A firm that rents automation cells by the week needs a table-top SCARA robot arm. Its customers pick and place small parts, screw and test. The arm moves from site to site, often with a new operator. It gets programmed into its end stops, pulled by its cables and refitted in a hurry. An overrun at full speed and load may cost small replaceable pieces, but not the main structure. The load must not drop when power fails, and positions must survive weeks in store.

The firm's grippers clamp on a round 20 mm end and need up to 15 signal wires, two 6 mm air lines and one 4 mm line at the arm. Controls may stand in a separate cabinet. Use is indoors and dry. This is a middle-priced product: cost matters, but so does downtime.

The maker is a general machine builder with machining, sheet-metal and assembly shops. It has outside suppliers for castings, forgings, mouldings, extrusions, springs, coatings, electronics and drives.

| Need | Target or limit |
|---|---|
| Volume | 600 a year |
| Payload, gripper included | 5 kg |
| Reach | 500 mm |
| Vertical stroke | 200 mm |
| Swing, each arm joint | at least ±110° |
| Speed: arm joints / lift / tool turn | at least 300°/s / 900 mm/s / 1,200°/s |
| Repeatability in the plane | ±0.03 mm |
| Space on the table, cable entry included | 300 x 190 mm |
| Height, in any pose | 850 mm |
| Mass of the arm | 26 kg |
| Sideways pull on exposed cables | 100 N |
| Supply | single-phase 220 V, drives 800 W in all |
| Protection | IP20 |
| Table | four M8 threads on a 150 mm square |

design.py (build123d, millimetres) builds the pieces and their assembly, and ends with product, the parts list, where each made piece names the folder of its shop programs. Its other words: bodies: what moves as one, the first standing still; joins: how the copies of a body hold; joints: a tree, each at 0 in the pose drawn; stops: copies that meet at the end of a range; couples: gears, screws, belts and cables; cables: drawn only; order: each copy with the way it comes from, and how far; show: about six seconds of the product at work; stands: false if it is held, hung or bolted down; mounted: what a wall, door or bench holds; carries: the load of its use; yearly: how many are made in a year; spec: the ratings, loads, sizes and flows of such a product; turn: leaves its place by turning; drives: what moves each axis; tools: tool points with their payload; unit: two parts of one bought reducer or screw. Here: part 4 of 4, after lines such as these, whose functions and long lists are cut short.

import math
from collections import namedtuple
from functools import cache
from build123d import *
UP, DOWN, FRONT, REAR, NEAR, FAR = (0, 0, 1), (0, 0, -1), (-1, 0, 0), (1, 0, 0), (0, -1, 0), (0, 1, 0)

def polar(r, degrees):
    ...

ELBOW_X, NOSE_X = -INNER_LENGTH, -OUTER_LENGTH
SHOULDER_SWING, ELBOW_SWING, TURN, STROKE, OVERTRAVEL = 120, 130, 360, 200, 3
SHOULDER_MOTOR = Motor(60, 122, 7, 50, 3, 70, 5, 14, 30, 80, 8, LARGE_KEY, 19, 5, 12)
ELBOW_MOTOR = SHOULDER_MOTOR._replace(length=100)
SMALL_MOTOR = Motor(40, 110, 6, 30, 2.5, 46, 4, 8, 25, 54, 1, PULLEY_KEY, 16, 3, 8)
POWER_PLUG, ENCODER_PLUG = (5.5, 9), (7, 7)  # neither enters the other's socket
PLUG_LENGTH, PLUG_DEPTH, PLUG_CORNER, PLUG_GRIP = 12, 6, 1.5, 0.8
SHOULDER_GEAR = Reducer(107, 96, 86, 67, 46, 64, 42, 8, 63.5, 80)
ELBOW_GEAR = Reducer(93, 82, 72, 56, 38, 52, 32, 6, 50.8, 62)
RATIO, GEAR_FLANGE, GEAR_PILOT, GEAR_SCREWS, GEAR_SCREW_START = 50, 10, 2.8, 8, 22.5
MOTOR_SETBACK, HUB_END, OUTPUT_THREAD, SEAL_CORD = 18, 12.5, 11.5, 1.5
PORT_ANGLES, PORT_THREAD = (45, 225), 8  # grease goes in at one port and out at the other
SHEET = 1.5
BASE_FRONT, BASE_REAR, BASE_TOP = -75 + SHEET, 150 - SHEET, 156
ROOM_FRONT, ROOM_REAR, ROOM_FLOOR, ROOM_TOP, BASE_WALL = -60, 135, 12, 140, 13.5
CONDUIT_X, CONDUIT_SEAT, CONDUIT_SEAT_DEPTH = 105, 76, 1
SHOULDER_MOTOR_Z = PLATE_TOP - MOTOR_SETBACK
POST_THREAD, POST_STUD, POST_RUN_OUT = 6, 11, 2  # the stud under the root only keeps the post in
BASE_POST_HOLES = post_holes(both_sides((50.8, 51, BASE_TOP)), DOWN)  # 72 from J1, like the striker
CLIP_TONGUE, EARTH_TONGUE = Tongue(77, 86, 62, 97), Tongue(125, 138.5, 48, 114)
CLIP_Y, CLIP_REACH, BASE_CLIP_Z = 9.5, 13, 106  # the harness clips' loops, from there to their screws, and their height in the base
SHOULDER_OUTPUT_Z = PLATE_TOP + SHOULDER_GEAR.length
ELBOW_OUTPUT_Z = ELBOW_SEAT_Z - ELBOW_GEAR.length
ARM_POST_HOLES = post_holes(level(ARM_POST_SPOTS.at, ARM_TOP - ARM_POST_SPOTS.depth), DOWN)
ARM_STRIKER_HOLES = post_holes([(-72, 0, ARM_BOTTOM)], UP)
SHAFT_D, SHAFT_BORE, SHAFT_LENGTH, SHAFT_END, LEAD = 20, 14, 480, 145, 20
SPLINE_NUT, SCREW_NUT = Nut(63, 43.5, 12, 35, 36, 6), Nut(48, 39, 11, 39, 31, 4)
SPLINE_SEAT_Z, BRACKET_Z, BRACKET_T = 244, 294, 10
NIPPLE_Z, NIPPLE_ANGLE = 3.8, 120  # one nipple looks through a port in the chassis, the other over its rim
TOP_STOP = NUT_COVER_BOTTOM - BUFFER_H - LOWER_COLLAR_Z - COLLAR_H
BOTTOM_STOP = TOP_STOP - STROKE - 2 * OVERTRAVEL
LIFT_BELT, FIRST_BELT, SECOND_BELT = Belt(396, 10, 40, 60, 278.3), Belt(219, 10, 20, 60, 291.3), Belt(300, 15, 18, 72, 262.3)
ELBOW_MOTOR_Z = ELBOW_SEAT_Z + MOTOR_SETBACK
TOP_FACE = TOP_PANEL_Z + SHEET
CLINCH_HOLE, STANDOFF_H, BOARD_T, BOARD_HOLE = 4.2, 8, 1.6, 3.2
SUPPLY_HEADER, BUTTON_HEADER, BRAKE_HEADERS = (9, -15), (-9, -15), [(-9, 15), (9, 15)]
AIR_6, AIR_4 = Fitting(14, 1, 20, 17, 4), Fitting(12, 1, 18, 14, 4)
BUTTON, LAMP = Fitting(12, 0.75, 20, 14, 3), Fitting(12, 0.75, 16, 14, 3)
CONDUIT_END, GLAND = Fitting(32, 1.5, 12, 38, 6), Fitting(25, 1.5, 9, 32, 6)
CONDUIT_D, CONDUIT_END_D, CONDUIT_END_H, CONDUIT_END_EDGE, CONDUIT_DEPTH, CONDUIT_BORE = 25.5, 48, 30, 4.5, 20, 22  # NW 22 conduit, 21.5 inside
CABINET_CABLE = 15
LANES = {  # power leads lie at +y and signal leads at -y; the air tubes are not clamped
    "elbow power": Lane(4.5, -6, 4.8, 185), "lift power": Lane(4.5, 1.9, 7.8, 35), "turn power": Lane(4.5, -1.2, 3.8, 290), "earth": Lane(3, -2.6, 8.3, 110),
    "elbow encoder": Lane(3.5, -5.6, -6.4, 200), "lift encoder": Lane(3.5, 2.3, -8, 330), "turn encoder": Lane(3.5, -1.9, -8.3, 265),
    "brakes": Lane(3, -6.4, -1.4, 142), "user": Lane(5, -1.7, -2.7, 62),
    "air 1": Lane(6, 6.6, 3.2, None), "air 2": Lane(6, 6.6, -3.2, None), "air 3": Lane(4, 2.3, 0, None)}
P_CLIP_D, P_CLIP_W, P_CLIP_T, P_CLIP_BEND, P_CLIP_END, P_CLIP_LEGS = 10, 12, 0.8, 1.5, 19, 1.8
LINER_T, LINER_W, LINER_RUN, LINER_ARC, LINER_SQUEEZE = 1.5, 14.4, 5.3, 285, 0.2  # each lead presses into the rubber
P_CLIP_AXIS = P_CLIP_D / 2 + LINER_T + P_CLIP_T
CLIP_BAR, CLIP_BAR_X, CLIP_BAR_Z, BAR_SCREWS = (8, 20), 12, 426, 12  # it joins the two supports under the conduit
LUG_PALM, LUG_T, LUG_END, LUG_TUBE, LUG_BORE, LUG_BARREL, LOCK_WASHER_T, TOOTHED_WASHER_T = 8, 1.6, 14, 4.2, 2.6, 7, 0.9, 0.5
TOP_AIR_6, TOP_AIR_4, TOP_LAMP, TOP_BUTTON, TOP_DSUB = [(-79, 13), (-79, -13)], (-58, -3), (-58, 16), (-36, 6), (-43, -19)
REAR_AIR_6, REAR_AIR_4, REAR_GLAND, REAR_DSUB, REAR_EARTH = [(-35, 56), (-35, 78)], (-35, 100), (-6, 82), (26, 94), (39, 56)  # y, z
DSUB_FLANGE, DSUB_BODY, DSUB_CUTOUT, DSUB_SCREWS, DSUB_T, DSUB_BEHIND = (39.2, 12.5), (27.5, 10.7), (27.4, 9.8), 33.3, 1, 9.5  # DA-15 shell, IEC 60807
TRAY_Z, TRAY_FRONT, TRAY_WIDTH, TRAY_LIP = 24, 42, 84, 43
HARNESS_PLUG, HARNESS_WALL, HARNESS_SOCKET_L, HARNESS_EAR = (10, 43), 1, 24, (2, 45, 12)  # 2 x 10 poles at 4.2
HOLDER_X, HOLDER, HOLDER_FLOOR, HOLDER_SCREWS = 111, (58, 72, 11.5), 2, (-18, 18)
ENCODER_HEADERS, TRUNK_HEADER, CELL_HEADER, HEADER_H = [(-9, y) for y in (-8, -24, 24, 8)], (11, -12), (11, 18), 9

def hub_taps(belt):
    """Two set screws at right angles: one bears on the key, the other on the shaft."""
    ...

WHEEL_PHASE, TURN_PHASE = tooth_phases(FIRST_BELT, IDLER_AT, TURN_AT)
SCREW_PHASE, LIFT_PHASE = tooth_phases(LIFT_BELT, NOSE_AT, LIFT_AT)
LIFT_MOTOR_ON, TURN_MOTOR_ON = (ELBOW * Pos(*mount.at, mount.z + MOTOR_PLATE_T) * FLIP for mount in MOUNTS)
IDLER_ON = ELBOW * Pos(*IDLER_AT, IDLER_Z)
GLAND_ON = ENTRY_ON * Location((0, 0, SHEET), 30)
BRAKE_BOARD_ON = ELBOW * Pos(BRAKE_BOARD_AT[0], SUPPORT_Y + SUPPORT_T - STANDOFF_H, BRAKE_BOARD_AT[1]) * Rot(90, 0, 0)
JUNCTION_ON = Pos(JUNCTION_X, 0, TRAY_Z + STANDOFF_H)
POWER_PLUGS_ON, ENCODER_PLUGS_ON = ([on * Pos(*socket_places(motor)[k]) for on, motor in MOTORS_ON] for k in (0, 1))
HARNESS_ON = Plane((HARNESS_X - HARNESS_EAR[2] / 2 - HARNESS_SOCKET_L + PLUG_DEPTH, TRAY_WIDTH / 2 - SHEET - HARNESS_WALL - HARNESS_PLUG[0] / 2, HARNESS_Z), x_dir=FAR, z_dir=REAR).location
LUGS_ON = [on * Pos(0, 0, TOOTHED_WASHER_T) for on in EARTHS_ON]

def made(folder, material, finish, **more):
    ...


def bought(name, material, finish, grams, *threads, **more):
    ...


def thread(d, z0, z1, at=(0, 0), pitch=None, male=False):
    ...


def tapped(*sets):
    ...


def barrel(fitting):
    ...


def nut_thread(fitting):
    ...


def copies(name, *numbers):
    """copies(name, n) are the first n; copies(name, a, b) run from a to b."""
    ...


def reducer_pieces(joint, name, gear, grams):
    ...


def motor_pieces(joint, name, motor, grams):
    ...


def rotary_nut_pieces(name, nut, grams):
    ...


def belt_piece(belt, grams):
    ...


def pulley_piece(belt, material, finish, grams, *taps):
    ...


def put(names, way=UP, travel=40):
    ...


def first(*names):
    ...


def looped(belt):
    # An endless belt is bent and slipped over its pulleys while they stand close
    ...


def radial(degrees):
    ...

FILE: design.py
def motor_group(joint, k, phase):
    """A small motor with its plate and its keyed pulley."""
    return {"group": f"{joint.lower()} motor", "steps": [
        first(f"{joint} motor plate-1"), put([f"{joint} motor-1", f"{joint} rotor-1"]), put(copies("Small motor screw", 4 * k - 3, 4 * k), UP, 120),
        put(f"Pulley key-{k}", radial(phase), 50), put(f"{joint} motor pulley-1", DOWN), put(f"Pulley end washer-{k}", DOWN), put(f"Pulley end screw-{k}", DOWN),
        put(f"Set screw-{2 * k - 1}", radial(phase), 50), put(f"Set screw-{2 * k}", radial(phase + 90), 50)]}


def air_unions(panel):
    """The three fittings of the top panel (1) or the rear panel (2), each with the ring that tells its line."""
    return [[f"Large air fitting-{2 * panel - 1}", f"Large release ring-{panel}"], [f"Large air fitting-{2 * panel}", f"Pale release ring-{panel}"],
            [f"Small air fitting-{panel}", f"Small release ring-{panel}"]]


def clipped(k, way):
    """The two clips at one end of the harness."""
    return [*[put([f"P-clip band-{n}", f"P-clip liner-{n}"], way, 110) for n in (k, k + 1)], *[put(copies(f"P-clip {part}", k, k + 1), way, 110) for part in ("washer", "screw")]]


def on_base(at, way):
    return ["base", list(at), list(way)]


def on_arm(at, way):
    """A cable point in the outer arm, measured from J2."""
    x, y, z = at
    return ["outer arm", [ELBOW_X + x, y, z], list(way)]


def in_conduit(out, y, start=ROOM_TOP + 4, end=TOP_FACE - CONDUIT_END.behind + 2):
    """The way from the base to the outer arm in the lane that lies out of the bow's middle line, at y."""
    bow = [[body, [x + out * math.cos(math.radians(angle)), y, z + out * math.sin(math.radians(angle))], [-math.sin(math.radians(angle)), 0, math.cos(math.radians(angle))]]
           for body, x, z, angle in CONDUIT_BOW]
    return [on_base((CONDUIT_X + out, y, start), UP), *bow, on_arm((-out, y, end), DOWN)]


def at_gland(dy, dz):
    return on_base(GLAND_ON.position + Vector(-GLAND.behind, dy, dz), FRONT)


def at_junction(header, way):
    return on_base((JUNCTION_ON * Pos(*header, BOARD_T + HEADER_H)).position, way)


def at_brake_board(header, way):
    return ["outer arm", list((BRAKE_BOARD_ON * Pos(*header, BOARD_T + HEADER_H)).position), list(way)]


def at_plug(on):
    """The end of a plug in the outer arm."""
    return ["outer arm", list((on * Pos(0, 0, -PLUG_LENGTH)).position), list(DOWN)]


def beside_plug(on, size, way):
    """The shoulder's leads enter their plugs sideways."""
    x, y = (-along * (side / 2 + PLUG_GRIP) for along, side in zip(way, size))
    return on_base((on * Pos(x, y, -(PLUG_DEPTH + PLUG_LENGTH) / 2)).position, way)


def at_harness_plug(row):
    return on_base((HARNESS_ON * Pos(0, 8 * row, -PLUG_LENGTH)).position, FRONT)


def at_earth(k, way=-1):
    """The barrel of an earth lug; way is 1 where the lead starts there."""
    return ["outer arm" if k == 3 else "base", list((LUGS_ON[k] * Pos(LUG_END, 0, LUG_TUBE / 2)).position), list(LUGS_ON[k].x_axis.direction * way)]


def cable(d, colour, *through):
    return {"d": d, "finish": colour, "through": list(through)}


def laid(start, bends, end):
    """A free run within one body; it passes each of its bends halfway between the directions from the point before and to the next."""
    points = [Vector(start[1]), *[Vector((on_base if start[0] == "base" else on_arm)(p, UP)[1]) for p in bends], Vector(end[1])]
    return [start, *[[start[0], list(at), list(((after - at).normalized() + (at - before).normalized()).normalized())] for before, at, after in zip(points, points[1:], points[2:])], end]


def lead(name, d, colour, start, end):
    return cable(d, colour, *laid(start, (BASE_BENDS if start[0] == "base" else ARM_BENDS).get(name, []), end))


def harness(name, colour, start, end):
    """A lead from the base to the outer arm, through its clip at each end of the conduit."""
    lane = LANES[name]
    way = in_conduit(lane.out, lane.y)
    if lane.clip is not None:
        out, y = polar((P_CLIP_D - lane.d) / 2 + LINER_SQUEEZE, lane.clip)
        y += math.copysign(CLIP_Y, lane.y)
        way = [*[on_base((CLIP_TONGUE.rear + P_CLIP_AXIS + out, y, BASE_CLIP_Z + k * P_CLIP_W / 2), UP) for k in (-1, 1)], *way,
               *[on_arm((CLIP_BAR_X - P_CLIP_AXIS - out, y, CLIP_BAR_Z + k * P_CLIP_W / 2), DOWN) for k in (1, -1)]]
    return cable(lane.d, colour, *laid(start, BASE_BENDS.get(name, []), way[0]), *way[1:-1], *laid(way[-1], ARM_BENDS.get(name, []), end))


def user_line(name, colour, rear, top, behind):
    """From the rear panel through the conduit, and in a U to the top panel."""
    return harness(name, colour, on_base((BASE_REAR + SHEET - behind, *rear), FRONT), on_arm((*top, TOP_FACE - behind), UP))


BASE_BENDS = {  # each lead's way through the base, with bends of three diameters or more
    "power trunk": [(128, 1, 81), (102, 29, 71)],
    "shoulder power": [(45, 32, 55), (38, 25, 55)],
    "elbow power": [(34, 33, 68), (35, 23, 49), (55, 14, 45), (81, 13, 75)],
    "lift power": [(34, 20, 77), (44, 0, 85), (86, 7, 80)],
    "turn power": [(34, 21, 70), (42, 0, 78), (82, 0, 79)],
    "shoulder encoder": [(93, -7, 77), (77, -31, 87)],
    "elbow encoder": [(55, -23, 52), (84, -13, 85)],
    "lift encoder": [(58, 20, 56), (90, -5, 81)],
    "turn encoder": [(75, -5, 71), (91, -13, 89)],
    "cells": [(88, 4, 55), (83, 11, 62), (76, 18, 58)],
    "brakes": [(39, 21, 81), (57, 0, 72), (72, -7, 76)],
    "main earth": [(113, -25, 96), (118, -43, 89), (139, -39, 87)],
    "panel earth": [(105, 40, 97), (109, 6, 86)],
    "earth": [(111, 22, 79)],
    "user": [(115, 24, 86), (102, 10, 81), (96, -2, 87)],
    "air 1": [(108, -28, 67), (110, -1, 119)],
    "air 2": [(108, -29, 90)],
    "air 3": [(106, -8, 113)],
}
ARM_BENDS = {  # and through the outer arm, from J2
    "elbow power": [(12, 7, 399), (32, -3, 350)],
    "turn power": [(7, 18, 373), (18, -13, 366), (0, -29, 403), (-21, -30, 404)],
    "elbow encoder": [(33, 2, 359)],
    "lift encoder": [(-15, -2, 399), (-31, 29, 387)],
    "turn encoder": [(1, -14, 410), (-27, -19, 397)],
    "button": [(-27, 0, 406)],
    "lamp": [(-27, 12, 404)],
    "lift brake": [(-6, 9, 397), (-17, 8, 391)],
    "turn brake": [(15, -10, 402), (-5, -20, 399)],
    "earth": [(27, 25, 330)],
    "user": [(-16, -4, 394), (-45, 3, 409)],
    "air 1": [(-15, 4, 435), (-50, 9, 420), (-71, 12, 426)],
    "air 2": [(-34, -7, 423), (-67, -11, 423)],
    "air 3": [(-13, 0, 432), (-49, -2, 431)],
}
CONDUIT_BOW = [("base", CONDUIT_X, 200, 0), ("base", 109, 495, 0), ("base", 66, 625, 42), ("inner arm", -110, 690, 90), ("inner arm", -283, 624, 140), ("outer arm", ELBOW_X, 502, 180)]
SERVO_400 = "AC servo motor 220 V 400 W, 1.27 N m, 3000 rpm rated, 5000 at most, 60 flange, shaft seal, 17-bit multi-turn absolute encoder"
SERVO_200 = "AC servo motor 220 V 200 W, 0.64 N m, 3000 rpm rated, 5000 at most, 60 flange, shaft seal, 17-bit multi-turn absolute encoder"
SERVO_100 = "AC servo motor 220 V 100 W, 0.32 N m, 3000 rpm rated, 5000 at most, 40 flange, 24 V spring brake, 17-bit multi-turn absolute encoder"
SCREW_SPLINE = "ball screw spline 20 x 20, hollow shaft 480 long with index flat, ring groove and plain head 17.5 x 80, 60 HRC, two rotary nuts with support bearings"
BULKHEAD_6, BULKHEAD_4 = (f"push-in bulkhead union, {d} mm tube, 10 bar" for d in (6, 4))
CONDUIT_FITTING, CABLE_GLAND = "swivel conduit fitting M32 x 1.5 for 25 mm corrugated conduit", "cable gland M25 x 1.5, cable 9 to 17 mm, nylon, IP68"
PUSH_BUTTON, PILOT_LAMP = "panel push button 12 mm, momentary, with guard, 2 A", "LED pilot lamp 12 mm, 10 mA"
URETHANE, P_CLIP = "TPU", "P-clip 10 mm, band 12 wide, rubber-lined steel, M5"
CAST, BAR, SHEET_STEEL, STRONG_SHEET, WHITE = "aluminium A356", "aluminium 6061-T6", "steel DC01", "structural steel S355", "white paint"

product = {
    "name": "SCARA robot, 500 mm reach, 200 mm stroke, 5 kg",
    "yearly": 600,
    "pieces": {
        "Base": made("base", CAST, WHITE, threads=tapped(BASE_POST_HOLES[-1])),
        "Front panel": made("front_panel", SHEET_STEEL, WHITE),
        "Rear panel": made("rear_panel", SHEET_STEEL, WHITE),
        "Entry plate": made("entry_plate", SHEET_STEEL, WHITE),
        "Battery tray": made("battery_tray", SHEET_STEEL, "zinc steel"),
        "Junction board": made("junction_board", "FR4", "green"),
        "Brake board": made("brake_board", "FR4", "green"),
        "Shoulder plate": made("shoulder_plate", BAR, "aluminium"),
        "Inner arm": made("inner_arm", CAST, WHITE, threads=tapped(ARM_POST_HOLES[-1], ARM_STRIKER_HOLES[-1])),
        "Joint cap": made("joint_cap", BAR, WHITE),
        "Stop post": made("stop_post", "alloy steel 42CrMo4", "zinc steel", threads=[thread(POST_THREAD, -POST_RUN_OUT, -POST_STUD, male=True)]),
        "Stop sleeve": made("stop_sleeve", URETHANE, "black rubber"),
        "Striker post": made("striker_post", "alloy steel 42CrMo4", "zinc steel", threads=[thread(POST_THREAD, -POST_RUN_OUT, -POST_STUD, male=True)]),
        "Striker sleeve": made("striker_sleeve", URETHANE, "black rubber"),
        "Chassis": made("chassis", CAST, WHITE),
        "Stop collar": made("stop_collar", "steel C45", "blackened steel"),
        "Nut cover": made("nut_cover", BAR, WHITE),
        "Stop cap": made("stop_cap", BAR, "aluminium"),
        "Stroke buffer": made("stroke_buffer", URETHANE, "#e6e6e6 plastic"),
        "Nut bracket": made("nut_bracket", BAR, "aluminium"),
        "Spline pulley": made("spline_pulley", BAR, "aluminium"),
        "Lift pulley": made("lift_pulley", BAR, "aluminium", set=True),
        "Idler pulley": made("idler_pulley", BAR, "aluminium"),
        "Lift motor plate": made("lift_motor_plate", "mild steel S235", "zinc steel"),
        "Turn motor plate": made("turn_motor_plate", "mild steel S235", "zinc steel"),
        "Idler housing": made("idler_housing", BAR, "aluminium"),
        "Idler shaft": made("idler_shaft", "steel C45", "blackened steel"),
        "Right support": made("right_support", STRONG_SHEET, "zinc steel"),
        "Left support": made("left_support", STRONG_SHEET, "zinc steel"),
        "Clip bar": made("clip_bar", BAR, "aluminium"),
        "Top panel": made("top_panel", STRONG_SHEET, "grey paint"),
        "Cover": made("cover", "ABS", "white plastic"),
        **motor_pieces("Shoulder", SERVO_400, SHOULDER_MOTOR, (950, 400)),
        **motor_pieces("Elbow", SERVO_200, ELBOW_MOTOR, (690, 260)),
        **motor_pieces("Lift", SERVO_100, SMALL_MOTOR, (620, 130)),
        **motor_pieces("Turn", SERVO_100, SMALL_MOTOR, (620, 130)),
        **reducer_pieces("Shoulder", "strain wave reducer, flanged unit 25 with crossed roller bearing, 50 to 1, 51 N m", SHOULDER_GEAR, (930, 420, 150)),
        **reducer_pieces("Elbow", "strain wave reducer, flanged unit 20 with crossed roller bearing, 50 to 1, 33 N m", ELBOW_GEAR, (610, 270, 100)),
        "Motor O-ring": {"bought": f"ORING {SHOULDER_MOTOR.pilot}x{SEAL_CORD}", "material": "rubber NBR"},
        "Spline shaft": bought(SCREW_SPLINE, "bearing steel", "bright steel", 535),
        **rotary_nut_pieces("Spline nut", SPLINE_NUT, 480),
        **rotary_nut_pieces("Screw nut", SCREW_NUT, 420),
        "Grease nipple": bought("grease nipple M3", "brass", "brass", 0.6, thread(3, 0, -4, male=True)),
        "Lift belt": belt_piece(LIFT_BELT, 9), "First turn belt": belt_piece(FIRST_BELT, 5), "Second turn belt": belt_piece(SECOND_BELT, 10),
        "Lift motor pulley": pulley_piece(LIFT_BELT, "aluminium 6061", "aluminium", 39, *hub_taps(LIFT_BELT)),
        "Turn motor pulley": pulley_piece(FIRST_BELT, "steel C45", "blackened steel", 29, *hub_taps(FIRST_BELT)),
        "Idler pinion": pulley_piece(SECOND_BELT, "steel C45", "blackened steel", 19),
        "Pulley flange": bought("timing pulley flange 60 x 46 x 0.8, zinc steel", "steel", "zinc steel", 7.3),
        "Bearing outer ring": {"bought": "BEARING 608"}, "Bearing inner ring": {"bought": "BEARING 608"},
        "Idler shim": bought("shim ring 8 x 12 x 1, steel", "steel", "bright steel", 0.5),
        "Idler spacer": bought("bearing spacer 8.1 x 12 x 6.5, steel", "steel", "bright steel", 3.1),
        "Circlip": bought("bore circlip DIN 472 22 x 1, groove 23 x 1.1", "spring steel", "blackened steel", 1, flexible=True),
        "Snap ring": bought("round wire snap ring DIN 7993 A20, on a shaft 20, wire 2", "spring steel", "bright steel", 1.4),
        "Key": bought("parallel key DIN6885 A 5 x 5 x 16, steel C45", "steel C45", "bright steel", 2.9),
        "Pulley key": bought("parallel key DIN6885 A 3 x 3 x 16, steel C45", "steel C45", "bright steel", 1.1),
        "Idler pulley key": bought("parallel key DIN6885 A 3 x 3 x 10, steel C45", "steel C45", "bright steel", 0.7),
        "Pulley end washer": bought("large washer 3.2 x 12 x 1.5, zinc steel", "steel", "zinc steel", 1.2),
        "End washer": bought("large washer 5.3 x 20 x 1.5, zinc steel", "steel", "zinc steel", 3.4),
        "Conduit fitting": bought(CONDUIT_FITTING, "PA6", "black plastic", 50, barrel(CONDUIT_END)),
        "P-clip band": bought(P_CLIP, "zinc steel", "zinc steel", 5.4),
        "P-clip liner": bought(P_CLIP, "rubber", "black rubber", 1.1, flexible=True),
        "Toothed washer": bought("serrated lock washer M4, DIN 6798 A, 4.3 x 8 x 0.5", "zinc steel", "zinc steel", 0.15),
        "Earth lug": bought("bare ring terminal 2.5 mm2, M4", "copper, tinned", "tin", 1.2),
        "Earth washer": bought("spring lock washer M4, DIN 127 B, 4.1 x 7.6 x 0.9", "zinc steel", "zinc steel", 0.2),
        "Conduit nut": bought("lock nut M32 x 1.5, nylon", "PA6", "black plastic", 3, nut_thread(CONDUIT_END)),
        "Cable gland": bought(CABLE_GLAND, "PA6", "black plastic", 19, barrel(GLAND)),
        "Gland nut": bought("lock nut M25 x 1.5, nylon", "PA6", "black plastic", 2.8, nut_thread(GLAND)),
        "Large air fitting": bought(BULKHEAD_6, "brass", "brass", 22, barrel(AIR_6)),
        "Large release ring": bought(BULKHEAD_6, "acetal", "#b0202a plastic", 0.4),
        "Pale release ring": bought(BULKHEAD_6, "acetal", "#c4ccc4 plastic", 0.4),
        "Large fitting nut": bought("panel nut M14 x 1, brass", "brass", "brass", 3.3, nut_thread(AIR_6)),
        "Small air fitting": bought(BULKHEAD_4, "brass", "brass", 15, barrel(AIR_4)),
        "Small release ring": bought(BULKHEAD_4, "acetal", "#9ca098 plastic", 0.3),
        "Small fitting nut": bought("panel nut M12 x 1, brass", "brass", "brass", 1.9, nut_thread(AIR_4)),
        "User socket": bought("D-sub connector DA-15, panel socket, 3 A", "steel", "#2c5490 plastic", 11),
        "Jack post": bought("D-sub jack post M3 x 5 + 6", "brass", "nickel", 0.9, thread(3, 0, -6, male=True)),
        "Brake button": bought(PUSH_BUTTON, "PA6", "black plastic", 8, barrel(BUTTON)),
        "Button cap": bought(PUSH_BUTTON, "PC", "#c8c820 plastic", 1),
        "Button nut": bought("panel nut M12 x 0.75, brass", "brass", "nickel", 1.4, nut_thread(BUTTON)),
        "Status lamp": bought(PILOT_LAMP, "PC", "#c02838 plastic", 4, barrel(LAMP)),
        "Lamp nut": bought("panel nut M12 x 0.75, brass", "brass", "nickel", 1.4, nut_thread(LAMP)),
        "Motor plug": bought("keyed servo power plug, 6 poles, 250 V 8 A", "PBT", "black plastic", 2),
        "Encoder plug": bought("keyed servo encoder plug, 7 poles, one for the screen, 30 V 1 A", "PBT", "dark grey plastic", 2),
        "Harness socket": bought("keyed crimp socket with screw ear, 20 poles, 4.2 pitch, 600 V 9 A", "PA6", "white plastic", 16),
        "Harness plug": bought("keyed crimp plug, 20 poles, 4.2 pitch, 600 V 9 A", "PA6", "white plastic", 8),
        "Battery holder": bought("battery holder 4 x AA, separate leads", "PP", "black plastic", 19),
        "Backup cell": bought("lithium thionyl chloride primary cell ER14505 (AA), 3.6 V 2.4 Ah", "steel", "#5a3c96 plastic", 18),
        **{name: {"bought": size, "finish": "zinc steel"} for name, size in {
            "Panel screw": "ISO7380 M4x8", "Tray screw": "ISO7380 M3x6", "Entry plate screw": "ISO7380 M3x6", "Top panel screw": "ISO4762 M3x8", "Cover screw": "ISO7380 M4x10",
            "Cap screw": "ISO7380 M4x16", "Nut cover screw": "ISO7380 M3x10", "Earth screw": "ISO4762 M4x12", "Panel earth screw": "ISO7380 M4x10"}.items()},
        **{name: {"bought": size} for name, size in {
            "Holder screw": "ISO7380 M3x6", "Board screw": "ISO7380 M3x6", "Socket screw": "ISO7380 M3x6",
            "Shoulder plate screw": "ISO4762 M4x12", "Shoulder reducer screw": "ISO4762 M5x12", "Shoulder motor screw": "ISO4762 M5x16",
            "Shoulder arm screw": "ISO4762 M8x20", "End screw": "ISO4762 M5x12", "Elbow arm screw": "ISO4762 M6x20",
            "Elbow reducer screw": "ISO4762 M5x25", "Elbow motor screw": "ISO4762 M5x16", "Ring screw": "ISO7380 M4x14",
            "Collar screw": "ISO4762 M4x12", "Bracket screw": "ISO4762 M4x20", "Stop cap screw": "ISO4762 M3x16", "Spline pulley screw": "ISO7380 M5x10",
            "Lift pulley screw": "ISO7380 M5x10", "Small motor screw": "ISO4762 M4x10", "Motor plate screw": "ISO4762 M4x12", "Pulley end screw": "ISO4762 M3x8",
            "Idler screw": "ISO4762 M4x14", "Support screw": "ISO4762 M4x10", "Tension screw": "ISO4026 M3x16", "Set screw": "ISO4026 M3x4",
            "Striker screw": "ISO4762 M8x16", "Shoulder grease plug": "ISO4026 M5x8", "Elbow grease plug": "ISO4026 M5x16", "Spline grease plug": "ISO4026 M12x8",
            "Draw screw": "ISO4762 M5x20", "Draw washer": "ISO7089 M5", "P-clip screw": "ISO4762 M5x12", "P-clip washer": "ISO7089 M5", "Clip bar screw": "ISO7380 M3x10",
            "Washer": "ISO7089 M4", "Dowel": "ISO2338 4x16", "Clinch nut": "CLINCH M3", "Standoff": "STANDOFF M3x8", "Jack post nut": "ISO4032 M3", "Earth nut": "ISO4032 M4"}.items()},
    },
    "bodies": {
        "base": ["Base-1"],
        "shoulder rotor": ["Shoulder rotor-1", "Shoulder wave generator-1", "Key-1", "End washer-1", "End screw-1"],
        "inner arm": ["Inner arm-1", "Shoulder flexspline-1", "Elbow flexspline-1", *copies("Shoulder arm screw", 8), *copies("Elbow arm screw", 8),
                      *copies("Joint cap", 2), *copies("Cap screw", 8), *copies("Stop post", 3, 4), *copies("Stop sleeve", 3, 4), "Striker post-1", "Striker sleeve-1"],
        "outer arm": ["Chassis-1", "Striker screw-1", "Elbow motor-1", "Elbow reducer-1", "Elbow O-ring-1", "Motor O-ring-2", *copies("Elbow grease plug", 2), *copies("Elbow reducer screw", 8), *copies("Elbow motor screw", 4),
                      "Spline nut ring-1", "Screw nut ring-1", *copies("Ring screw", 12), *copies("Grease nipple", 2), "Spline grease plug-1", "Nut cover-1", *copies("Nut cover screw", 3),
                      "Stop cap-1", *copies("Stop cap screw", 3), *copies("Stroke buffer", 2),
                      "Nut bracket-1", *copies("Bracket screw", 4), *copies("Dowel", 2), "Lift motor-1", "Turn motor-1", "Lift motor plate-1", "Turn motor plate-1",
                      *copies("Small motor screw", 8), *copies("Motor plate screw", 6), *copies("Washer", 10), *copies("Tension screw", 2), "Draw screw-1", "Draw washer-1",
                      "Lift belt-1", "First turn belt-1", "Second turn belt-1", "Idler housing-1", *copies("Idler screw", 4), *copies("Bearing outer ring", 2), "Circlip-1",
                      "Right support-1", "Left support-1", *copies("Support screw", 4), *copies("Clinch nut", 5, 8), *copies("Standoff", 5, 6), *copies("Board screw", 5, 6),
                      "Brake board-1", "Top panel-1", *copies("Top panel screw", 4), "Conduit fitting-1", "Conduit nut-1", *copies("Large air fitting", 2),
                      "Large release ring-1", "Pale release ring-1", *copies("Large fitting nut", 2), "Small air fitting-1", "Small release ring-1", "Small fitting nut-1",
                      "User socket-1", *copies("Jack post", 2), *copies("Jack post nut", 2), "Brake button-1", "Button cap-1", "Button nut-1", "Status lamp-1", "Lamp nut-1",
                      "Clip bar-1", *copies("Clip bar screw", 4), *[name for part in ("band", "liner", "washer", "screw") for name in copies(f"P-clip {part}", 2)],
                      *copies("Motor plug", 2, 4), *copies("Encoder plug", 2, 4), "Toothed washer-4", "Earth lug-4", "Earth washer-4", "Earth screw-4", "Cover-1", *copies("Cover screw", 4)],
        "elbow rotor": ["Elbow rotor-1", "Elbow wave generator-1", "Key-2", "End washer-2", "End screw-2"],
        "spline nut": ["Spline nut-1", "Spline pulley-1", *copies("Spline pulley screw", 6)],
        "shaft": ["Spline shaft-1", *copies("Stop collar", 2), *copies("Collar screw", 2), "Snap ring-1"],
        "screw nut": ["Screw nut-1", "Lift pulley-1", *copies("Pulley flange", 2), *copies("Lift pulley screw", 4)],
        "lift rotor": ["Lift rotor-1", "Lift motor pulley-1", "Pulley key-1", "Pulley end washer-1", "Pulley end screw-1", *copies("Set screw", 2)],
        "idler": ["Idler shaft-1", "Idler pulley-1", "Idler pinion-1", "Pulley key-3", "Idler pulley key-1", "Pulley end washer-3", "Pulley end screw-3",
                  *copies("Bearing inner ring", 2), *copies("Idler shim", 2), "Idler spacer-1"],
        "turn rotor": ["Turn rotor-1", "Turn motor pulley-1", "Pulley key-2", "Pulley end washer-2", "Pulley end screw-2", *copies("Set screw", 3, 4)],
    },

    "joins": [
        *[[name, "Battery tray-1", "press"] for name in copies("Clinch nut", 4) + copies("Clinch nut", 9, 10) + copies("Standoff", 4)],
        *[[name, "Right support-1", "press"] for name in ["Clinch nut-5", "Clinch nut-7", *copies("Standoff", 5, 6)]],
        *[[name, "Left support-1", "press"] for name in ("Clinch nut-6", "Clinch nut-8")],
        *[[name, "Rear panel-1", "press"] for name in copies("Clinch nut", 11, 14)],
        *[[name, "Chassis-1", "press"] for name in copies("Dowel", 2)],
        ["Dowel-3", "Base-1", "press"],
        *[[f"Stop sleeve-{k}", f"Stop post-{k}", "press"] for k in range(1, 5)], ["Striker sleeve-1", "Striker post-1", "press"],
        ["Stroke buffer-1", "Nut cover-1", "snap"], ["Stroke buffer-2", "Stop cap-1", "snap"],
        *[[name, "Idler shaft-1", "press"] for name in copies("Bearing inner ring", 2)],
        *[["Lift pulley-1", name, "stake"] for name in copies("Pulley flange", 2)],
        ["Circlip-1", "Idler housing-1", "snap"], ["Snap ring-1", "Spline shaft-1", "snap"],
        # The button's cap and the release rings are captive in their bought units and slide there when pushed
        ["Button cap-1", "Brake button-1", "press"],
        *[[ring, fitting, "press"] for panel in (1, 2) for fitting, ring in air_unions(panel)],
        *[[name, "Battery holder-1", "snap"] for name in copies("Backup cell", 4)],
        *[[name, "Spline shaft-1", "clamp"] for name in copies("Stop collar", 2)],
        # Each plug also latches
        *[[f"{kind} plug-{k}", f"{joint} motor-1", "press"] for k, joint in enumerate(("Shoulder", "Elbow", "Lift", "Turn"), 1) for kind in ("Motor", "Encoder")],
        ["Harness plug-1", "Harness socket-1", "press"],
    ],
    "joints": [
        {"name": "shoulder", "type": "hinge", "on": "base", "moves": "inner arm", "at": [0, 0, SHOULDER_OUTPUT_Z], "axis": UP, "range": [-SHOULDER_SWING, SHOULDER_SWING]},
        {"name": "elbow", "type": "hinge", "on": "inner arm", "moves": "outer arm", "at": [ELBOW_X, 0, ELBOW_OUTPUT_Z], "axis": UP, "range": [-ELBOW_SWING, ELBOW_SWING]},
        {"name": "turn", "type": "hinge", "on": "outer arm", "moves": "spline nut", "at": [ELBOW_X + NOSE_X, 0, SPLINE_SEAT_Z], "axis": UP, "range": [-TURN, TURN]},
        {"name": "lift", "type": "slide", "on": "spline nut", "moves": "shaft", "at": [ELBOW_X + NOSE_X, 0, SPLINE_SEAT_Z], "axis": UP, "range": [BOTTOM_STOP + OVERTRAVEL, TOP_STOP - OVERTRAVEL]},
        {"name": "shoulder rotor", "type": "hinge", "on": "base", "moves": "shoulder rotor", "at": [0, 0, SHOULDER_MOTOR_Z], "axis": UP},
        {"name": "elbow rotor", "type": "hinge", "on": "outer arm", "moves": "elbow rotor", "at": [ELBOW_X, 0, ELBOW_MOTOR_Z], "axis": UP},
        {"name": "screw nut", "type": "hinge", "on": "outer arm", "moves": "screw nut", "at": [ELBOW_X + NOSE_X, 0, BRACKET_Z], "axis": UP},
        {"name": "lift rotor", "type": "hinge", "on": "outer arm", "moves": "lift rotor", "at": list(LIFT_MOTOR_ON.position), "axis": UP},
        {"name": "idler", "type": "hinge", "on": "outer arm", "moves": "idler", "at": list(IDLER_ON.position), "axis": UP},
        {"name": "turn rotor", "type": "hinge", "on": "outer arm", "moves": "turn rotor", "at": list(TURN_MOTOR_ON.position), "axis": UP},
    ],
    # Shoulder and elbow end in the controller; their strikers meet the sleeved posts at 122.1 and 131.5 degrees.
    # Zeros: a 5 mm pin sets the shoulder and the elbow; the shaft's flat is set parallel to the nose pad, then its end is gauged from the nut cover's flange.
    "stops": [{"joint": "lift", "at": TOP_STOP, "between": ["Stop collar-1", "Stroke buffer-1"]},
              {"joint": "lift", "at": BOTTOM_STOP, "between": ["Stop collar-2", "Stroke buffer-2"]}],
    "couples": [
        {"follows": "shoulder rotor", "drive": "shoulder", "ratio": -RATIO, "between": ["Shoulder wave generator-1", "Shoulder flexspline-1"], "unit": True},
        {"follows": "elbow rotor", "drive": "elbow", "ratio": RATIO, "between": ["Elbow wave generator-1", "Elbow flexspline-1"], "unit": True},
        # To hold the height while the shaft turns, the lift motor also drives the screw nut one to one with the spline nut
        {"follows": "screw nut", "drive": "lift", "ratio": -360 / LEAD, "between": ["Screw nut-1", "Spline shaft-1"], "unit": True},
        {"follows": "lift rotor", "drive": "screw nut", "between": ["Lift motor pulley-1", "Lift pulley-1"], "belt": "Lift belt-1", "ratio": LIFT_BELT.driven / LIFT_BELT.driver},
        {"follows": "idler", "drive": "turn", "between": ["Idler pinion-1", "Spline pulley-1"], "belt": "Second turn belt-1", "ratio": SECOND_BELT.driven / SECOND_BELT.driver},
        {"follows": "turn rotor", "drive": "idler", "between": ["Turn motor pulley-1", "Idler pulley-1"], "belt": "First turn belt-1", "ratio": FIRST_BELT.driven / FIRST_BELT.driver},
    ],
    "drives": [  # reducers pass 75%, the two turning belts 90%, the lift belt and screw 85%; peaks are up to three times rated, or the reducer's limit
        {"joint": "shoulder", "by": ["Shoulder motor-1", "Shoulder rotor-1"], "rated": 47, "peak": 127, "speed": 360, "brake": False},
        {"joint": "elbow", "by": ["Elbow motor-1", "Elbow rotor-1"], "rated": 24, "peak": 69, "speed": 360, "brake": False},
        {"joint": "lift", "by": ["Lift motor-1", "Lift rotor-1"], "rated": 125, "peak": 375, "speed": 1100, "brake": True, "with": "turn"},  # at 4950 rpm
        {"joint": "turn", "by": ["Turn motor-1", "Turn rotor-1"], "rated": 3.4, "peak": 10, "speed": 1500, "brake": True},
    ],
    "tools": [{"on": "Spline shaft-1", "at": [ELBOW_X + NOSE_X, 0, SHAFT_END], "payload_kg": 5}],
    # The cabinet holds the breaker, a fuse for each rail, the four drives and the two-channel stop circuit, which cuts their power and the brake outputs.
    # Its one cable is plugged in at the cabinet, and ends inside the base at the harness socket, a plug on the junction board and an earth lug.
    # With its gland and entry plate it is one loom, whose three ends pass through the rear panel's window. It carries:
    #   220 V three-phase from each drive: shoulder 7.8 A, elbow 5.1 A, lift and turn 2.7 A at peak, from the harness plug by one orange lead to each motor's power plug;
    #     each has four ETFE cores of 0.5 mm2 (shoulder 0.75) in a braid that is crimped to the earth pole at both ends;
    #   5 V 0.6 A and four data pairs to the junction board, and from there by one green lead to each encoder plug; their screen runs unbroken from the drives,
    #     over a pole of each header and the board's screen copper, which the standoffs earth, to each encoder's case;
    #   24 V 0.7 A and the two brake outputs (0.3 A each) through the harness plug to the brake board, which feeds both brakes, the release button and the lamp;
    #     each output has a blocking diode and each coil a 47 V clamp, so that the brakes close at once;
    #   protective earth to the base's bare pad, and from there to the chassis and to the rear panel with its tray, each lug on a toothed washer and a screw of its own;
    #     the other panels are bonded through unpainted seats.
    # Each 3.6 V cell backs up one encoder (50 uA) through its resistor and diode on the junction board; the cells' 8-pole plug fits no other header.
    # At each end of the conduit one clip grips the power leads and another the signal leads, so that no pull reaches a plug.
    # Each lead and tube in the base has a spare loop of 120 mm, so that rear panel and tray draw out, earthed and with only the 5 V on, for a change of cells
    # The harness is drawn through the conduit with bare contacts, which are then pushed into their plugs.
    # The user's 15 cores and three air tubes run from the rear panel to the top panel.
    "cables": [
        cable(CONDUIT_D, "black plastic", *in_conduit(0, 0, BASE_TOP + CONDUIT_END_H - CONDUIT_DEPTH, TOP_FACE + CONDUIT_END_H - CONDUIT_DEPTH + 1)),
        cable(CABINET_CABLE, "black rubber", on_base((BASE_REAR + 45, *REAR_GLAND), FRONT), at_gland(0, 0)),  # 2 m long to the cabinet
        lead("power trunk", 7.5, "orange rubber", at_gland(3, 0), on_base((HARNESS_ON * Pos(0, 0, HARNESS_SOCKET_L - PLUG_DEPTH)).position, FRONT)),  # its 20 motor and brake cores
        lead("shoulder power", 5, "orange rubber", at_harness_plug(-2), beside_plug(POWER_PLUGS_ON[0], POWER_PLUG, NEAR)),
        harness("elbow power", "orange rubber", at_harness_plug(1), at_plug(POWER_PLUGS_ON[1])),
        harness("lift power", "orange rubber", at_harness_plug(0), at_plug(POWER_PLUGS_ON[2])),
        harness("turn power", "orange rubber", at_harness_plug(-1), at_plug(POWER_PLUGS_ON[3])),
        lead("encoder trunk", 5, "grey rubber", at_gland(-3.8, -1.4), at_junction(TRUNK_HEADER, DOWN)),
        lead("shoulder encoder", 3.5, "green rubber", at_junction(ENCODER_HEADERS[0], UP), beside_plug(ENCODER_PLUGS_ON[0], ENCODER_PLUG, FRONT)),
        harness("elbow encoder", "green rubber", at_junction(ENCODER_HEADERS[1], UP), at_plug(ENCODER_PLUGS_ON[1])),
        harness("lift encoder", "green rubber", at_junction(ENCODER_HEADERS[2], UP), at_plug(ENCODER_PLUGS_ON[2])),
        harness("turn encoder", "green rubber", at_junction(ENCODER_HEADERS[3], UP), at_plug(ENCODER_PLUGS_ON[3])),
        lead("cells", 2.5, "red rubber", on_base((HOLDER_X - HOLDER[0] / 2 + 2, 4, TRAY_Z + SHEET + HOLDER[2]), UP), at_junction(CELL_HEADER, DOWN)),
        harness("brakes", "grey rubber", at_harness_plug(2), at_brake_board(SUPPLY_HEADER, FAR)),
        lead("button", 2, "grey rubber", at_brake_board((BUTTON_HEADER[0] - 2, BUTTON_HEADER[1]), NEAR), on_arm((*TOP_BUTTON, TOP_FACE - BUTTON.behind), UP)),
        lead("lamp", 2, "grey rubber", at_brake_board((BUTTON_HEADER[0] + 2, BUTTON_HEADER[1]), NEAR), on_arm((*TOP_LAMP, TOP_FACE - LAMP.behind), UP)),
        lead("lift brake", 2, "red rubber", at_brake_board(BRAKE_HEADERS[0], NEAR), at_plug(POWER_PLUGS_ON[2] * Pos(0, 3.5))),
        lead("turn brake", 2, "red rubber", at_brake_board(BRAKE_HEADERS[1], NEAR), at_plug(POWER_PLUGS_ON[3] * Pos(0, -3.5))),
        lead("main earth", 3, "yellow rubber", at_gland(-2.4, 3.6), at_earth(0)),
        lead("panel earth", 3, "yellow rubber", at_earth(4, 1), at_earth(1)),
        harness("earth", "yellow rubber", at_earth(2, 1), at_earth(3)),
        user_line("user", "grey rubber", REAR_DSUB, TOP_DSUB, SHEET + DSUB_T + DSUB_BEHIND),
        user_line("air 1", "blue plastic", REAR_AIR_6[0], TOP_AIR_6[0], AIR_6.behind),
        user_line("air 2", "blue plastic", REAR_AIR_6[1], TOP_AIR_6[1], AIR_6.behind),
        user_line("air 3", "blue plastic", REAR_AIR_4, TOP_AIR_4, AIR_4.behind),
    ],
    # Every screw of the drives, posts and collars goes in with threadlocker.
    # The rotary nuts go in on transport sleeves, 17.6 inside and 18.4 outside, which slip over the shaft's plain head and hold the balls;
    # the full shaft below the head pushes them out as it is screwed up through the nuts
    # The second turning belt is drawn to 145 N a strand by the idler's own screw, before the elbow motor stands behind it, and the idler's four screws are locked.
    # The other two belts are laid in before their motors and set by their tension screws; the plates' screws are tightened last.
    # The harness is fitted in the outer arm first. The cover is passed over the conduit's free end, which only then goes into the base and is clipped there.
    # The base's earth lugs are screwed down through the rear window while the finished rear panel lies beside it.
    "order": [
        first("Base-1"), put("Dowel-3"),
        {"group": "shoulder drive", "steps": [
            first("Shoulder plate-1"), put("Motor O-ring-1", DOWN), put(["Shoulder motor-1", "Shoulder rotor-1"], DOWN), put(copies("Shoulder motor screw", 4), DOWN, 140),
            {"put": ["Key-1"], "path": [[6, 0, 0], [0, 0, 30]]}, put("Shoulder wave generator-1"), put("End washer-1"), put("End screw-1"), put("Shoulder O-ring-1"),
            put(["Shoulder reducer-1", "Shoulder flexspline-1"]), put(copies("Shoulder reducer screw", 8), DOWN, 160), put(["Motor plug-1", "Encoder plug-1"], DOWN, 50),
            *[put(f"Shoulder grease plug-{k}", radial(angle + 45)) for k, angle in enumerate(PORT_ANGLES, 1)]]},
        put("@shoulder drive", UP, 150), put(copies("Shoulder plate screw", 12), UP, 80), put([*copies("Stop post", 2), "Conduit fitting-2"], UP, 80), put(copies("Stop sleeve", 2), UP, 80),
        {"group": "inner arm", "steps": [first("Inner arm-1"), put(copies("Stop post", 3, 4)), put(copies("Stop sleeve", 3, 4)), put("Striker post-1", DOWN), put("Striker sleeve-1", DOWN)]},
        put("@inner arm", UP, 60), put(copies("Shoulder arm screw", 8)), put("Joint cap-1"), put(copies("Cap screw", 4)),
        {"group": "elbow motor", "steps": [
            first("Elbow motor-1", "Elbow rotor-1"), put("Key-2", REAR), put("Elbow wave generator-1", DOWN), put("End washer-2", DOWN), put("End screw-2", DOWN)]},
        {"group": "chassis", "steps": [
            first("Chassis-1"), put(["Striker screw-1", "Elbow O-ring-1"], DOWN), put(["Elbow reducer-1", "Elbow flexspline-1"], DOWN),
            put(copies("Elbow reducer screw", 8), UP, 90), *[put(f"Elbow grease plug-{k}", radial(-angle)) for k, angle in enumerate(PORT_ANGLES, 1)],
            put(copies("Dowel", 2)), put(copies("Tension screw", 2), FRONT, 140), put("Toothed washer-4"), *[put(f"Earth {name}-4") for name in ("lug", "washer", "screw")]]},
        put("@chassis", UP, 60), put(copies("Elbow arm screw", 8), DOWN), put("Joint cap-2", DOWN), put(copies("Cap screw", 5, 8), DOWN),
        put(["Spline nut ring-1", "Spline nut-1"], UP, 160), put(copies("Ring screw", 6), UP, 120), put("Grease nipple-1", radial(NIPPLE_ANGLE)), put("Spline grease plug-1", radial(NIPPLE_ANGLE)),
        put("Spline pulley-1", UP, 100), put(copies("Spline pulley screw", 6), UP, 100),
        {"group": "idler shaft", "steps": [
            first("Idler shaft-1"), put(["Bearing outer ring-1", "Bearing inner ring-1"], UP, 60), put("Idler shim-1", UP, 60), put("Pulley key-3", radial(WHEEL_PHASE)),
            put("Idler pinion-1", UP, 60), put("Idler shim-2"), put(["Bearing outer ring-2", "Bearing inner ring-2"])]},
        {"group": "idler", "steps": [first("Idler housing-1"), put("@idler shaft", UP, 60), put("Circlip-1"), put("Idler spacer-1"), put("Idler pulley key-1", radial(WHEEL_PHASE))]},
        put("@idler", UP, 120), put(copies("Washer", 7, 10), UP, 120), put(copies("Idler screw", 4), UP, 130), looped("Second turn belt-1"),
        put("Draw washer-1", UP, 80), {"put": ["Draw screw-1"], "path": [[24, 0, 0], [0, 0, 80]]},
        put("Motor O-ring-2", UP, 100), put("@elbow motor", UP, 100), put(copies("Elbow motor screw", 4), UP, 120),
        {"group": "lift pulley", "steps": [first("Lift pulley-1"), put("Pulley flange-1"), put("Pulley flange-2", DOWN)]},
        {"group": "screw nut", "steps": [
            first("Nut bracket-1"), put(["Screw nut ring-1", "Screw nut-1"], DOWN), put(copies("Ring screw", 7, 12), DOWN), put("Grease nipple-2", radial(NIPPLE_ANGLE), 50),
            put("@lift pulley", DOWN), put(copies("Lift pulley screw", 4), DOWN), put("Stop cap-1"), put(copies("Stop cap screw", 3)), put("Stroke buffer-2"), looped("Lift belt-1")]},
        put("@screw nut", UP, 80), put(copies("Bracket screw", 4), UP, 60),
        motor_group("Lift", 1, LIFT_PHASE), put("@lift motor", UP, 90),
        put("Idler pulley-1", UP, 130), put("Pulley end washer-3", UP, 130), put("Pulley end screw-3", UP, 130), looped("First turn belt-1"),
        motor_group("Turn", 2, TURN_PHASE), put("@turn motor", UP, 140), put(copies("Washer", 6), UP, 140), put(copies("Motor plate screw", 6), UP, 150),
        put("Spline shaft-1", DOWN, 440), put("Nut cover-1", DOWN, 90), put(copies("Nut cover screw", 3), DOWN, 100), put("Stroke buffer-1", DOWN, 60),
        put("Stop collar-1", DOWN, 50), put("Collar screw-1", FAR, 90), put(copies("Motor plug", 2, 4) + copies("Encoder plug", 2, 4), UP, 110),
        {"group": "right support", "steps": [
            first("Right support-1"), put(["Clinch nut-5", "Clinch nut-7"], DOWN, 20), put(copies("Standoff", 5, 6), FAR), put("Brake board-1", NEAR), put(copies("Board screw", 5, 6), NEAR)]},
        {"group": "left support", "steps": [first("Left support-1"), put(["Clinch nut-6", "Clinch nut-8"], DOWN, 20)]},
        put("@right support", FAR, 80), put("@left support", NEAR, 80), put(copies("Support screw", 4), UP, 200),
        put("Clip bar-1", REAR), put(copies("Clip bar screw", 2), FAR), put(copies("Clip bar screw", 3, 4), NEAR),
        {"group": "top panel", "steps": [
            first("Top panel-1"), put("User socket-1", DOWN), put(["Conduit fitting-1", "Status lamp-1"]), put(["Brake button-1", "Button cap-1"]),
            *[put(union) for union in air_unions(1)], put(copies("Jack post", 2)),
            put(["Conduit nut-1", *copies("Large fitting nut", 2), "Small fitting nut-1", "Button nut-1", "Lamp nut-1", *copies("Jack post nut", 2)], DOWN)]},
        put("@top panel", UP, 110), put(copies("Top panel screw", 4), UP, 100), *clipped(1, FRONT),
        put("Cover-1", UP, 360), put(copies("Cover screw", 4), UP, 280), put("Stop collar-2", UP, 120),
        put("Snap ring-1", UP, 120), put("Collar screw-2", FAR, 90),  # the loose collar is slid down while the ring goes on, and then up over it
        {"group": "battery tray", "steps": [
            first("Battery tray-1"), put(copies("Clinch nut", 2), FRONT, 120), put(copies("Clinch nut", 3, 4) + copies("Standoff", 4), DOWN),
            put(copies("Clinch nut", 9, 10), FAR), put(["Battery holder-1", "Junction board-1"], UP, 80), put(copies("Holder screw", 2) + copies("Board screw", 4), UP, 80),
            put(copies("Backup cell", 4), UP, 80)]},
        {"group": "cabinet cable", "steps": [first("Entry plate-1"), put("Cable gland-1", REAR), put("Gland nut-1", FRONT)]},
        {"group": "rear panel", "steps": [
            first("Rear panel-1"), put(copies("Clinch nut", 11, 14), FRONT), put("User socket-2", FRONT),
            *[put(union, REAR, 60) for union in air_unions(2)], put(copies("Jack post", 3, 4), REAR),
            put([*copies("Large fitting nut", 3, 4), "Small fitting nut-2", *copies("Jack post nut", 3, 4)], FRONT),
            put("Panel earth screw-1", REAR), put("Toothed washer-5", FRONT), put("Earth lug-5", FRONT), put("Earth washer-5", FRONT), put("Earth nut-1", FRONT),
            put("@battery tray", FRONT), put(copies("Tray screw", 2), REAR), put("@cabinet cable", REAR), put(copies("Entry plate screw", 4), REAR),
            put("Harness socket-1", NEAR, 110), put(copies("Socket screw", 2), NEAR, 110), put("Harness plug-1", FRONT)]},
        *clipped(3, REAR), *[put(copies(name, 3), REAR) for name in ("Toothed washer", "Earth lug", "Earth washer", "Earth screw")],
        put("@rear panel", REAR, 120), put(copies("Panel screw", 5, 8), REAR, 50), put("Front panel-1", FRONT, 30), put(copies("Panel screw", 4), FRONT, 30),
    ],
    "show": [
        {"move": {"shoulder": 45, "elbow": 70, "turn": 90}, "seconds": 0.9}, {"move": {"lift": -130}, "seconds": 0.6}, {"move": {"lift": 0}, "seconds": 0.6},
        {"move": {"shoulder": -90, "elbow": -65, "turn": -180}, "seconds": 1.6}, {"move": {"lift": -130, "turn": -90}, "seconds": 0.7}, {"move": {"lift": 0}, "seconds": 0.6},
        {"move": {"shoulder": 0, "elbow": 0, "turn": 0}, "seconds": 1.1},
    ],
    "stands": False,
    "mounted": ["Base-1"],
    "carries": [{"on": ["Spline shaft-1"], "newtons": 50}],
    "spec": {"grams": 23000, "volts": 220, "watts": 800, "ip": 20, "mates": [["Base-1", "holes 150"]]},
}
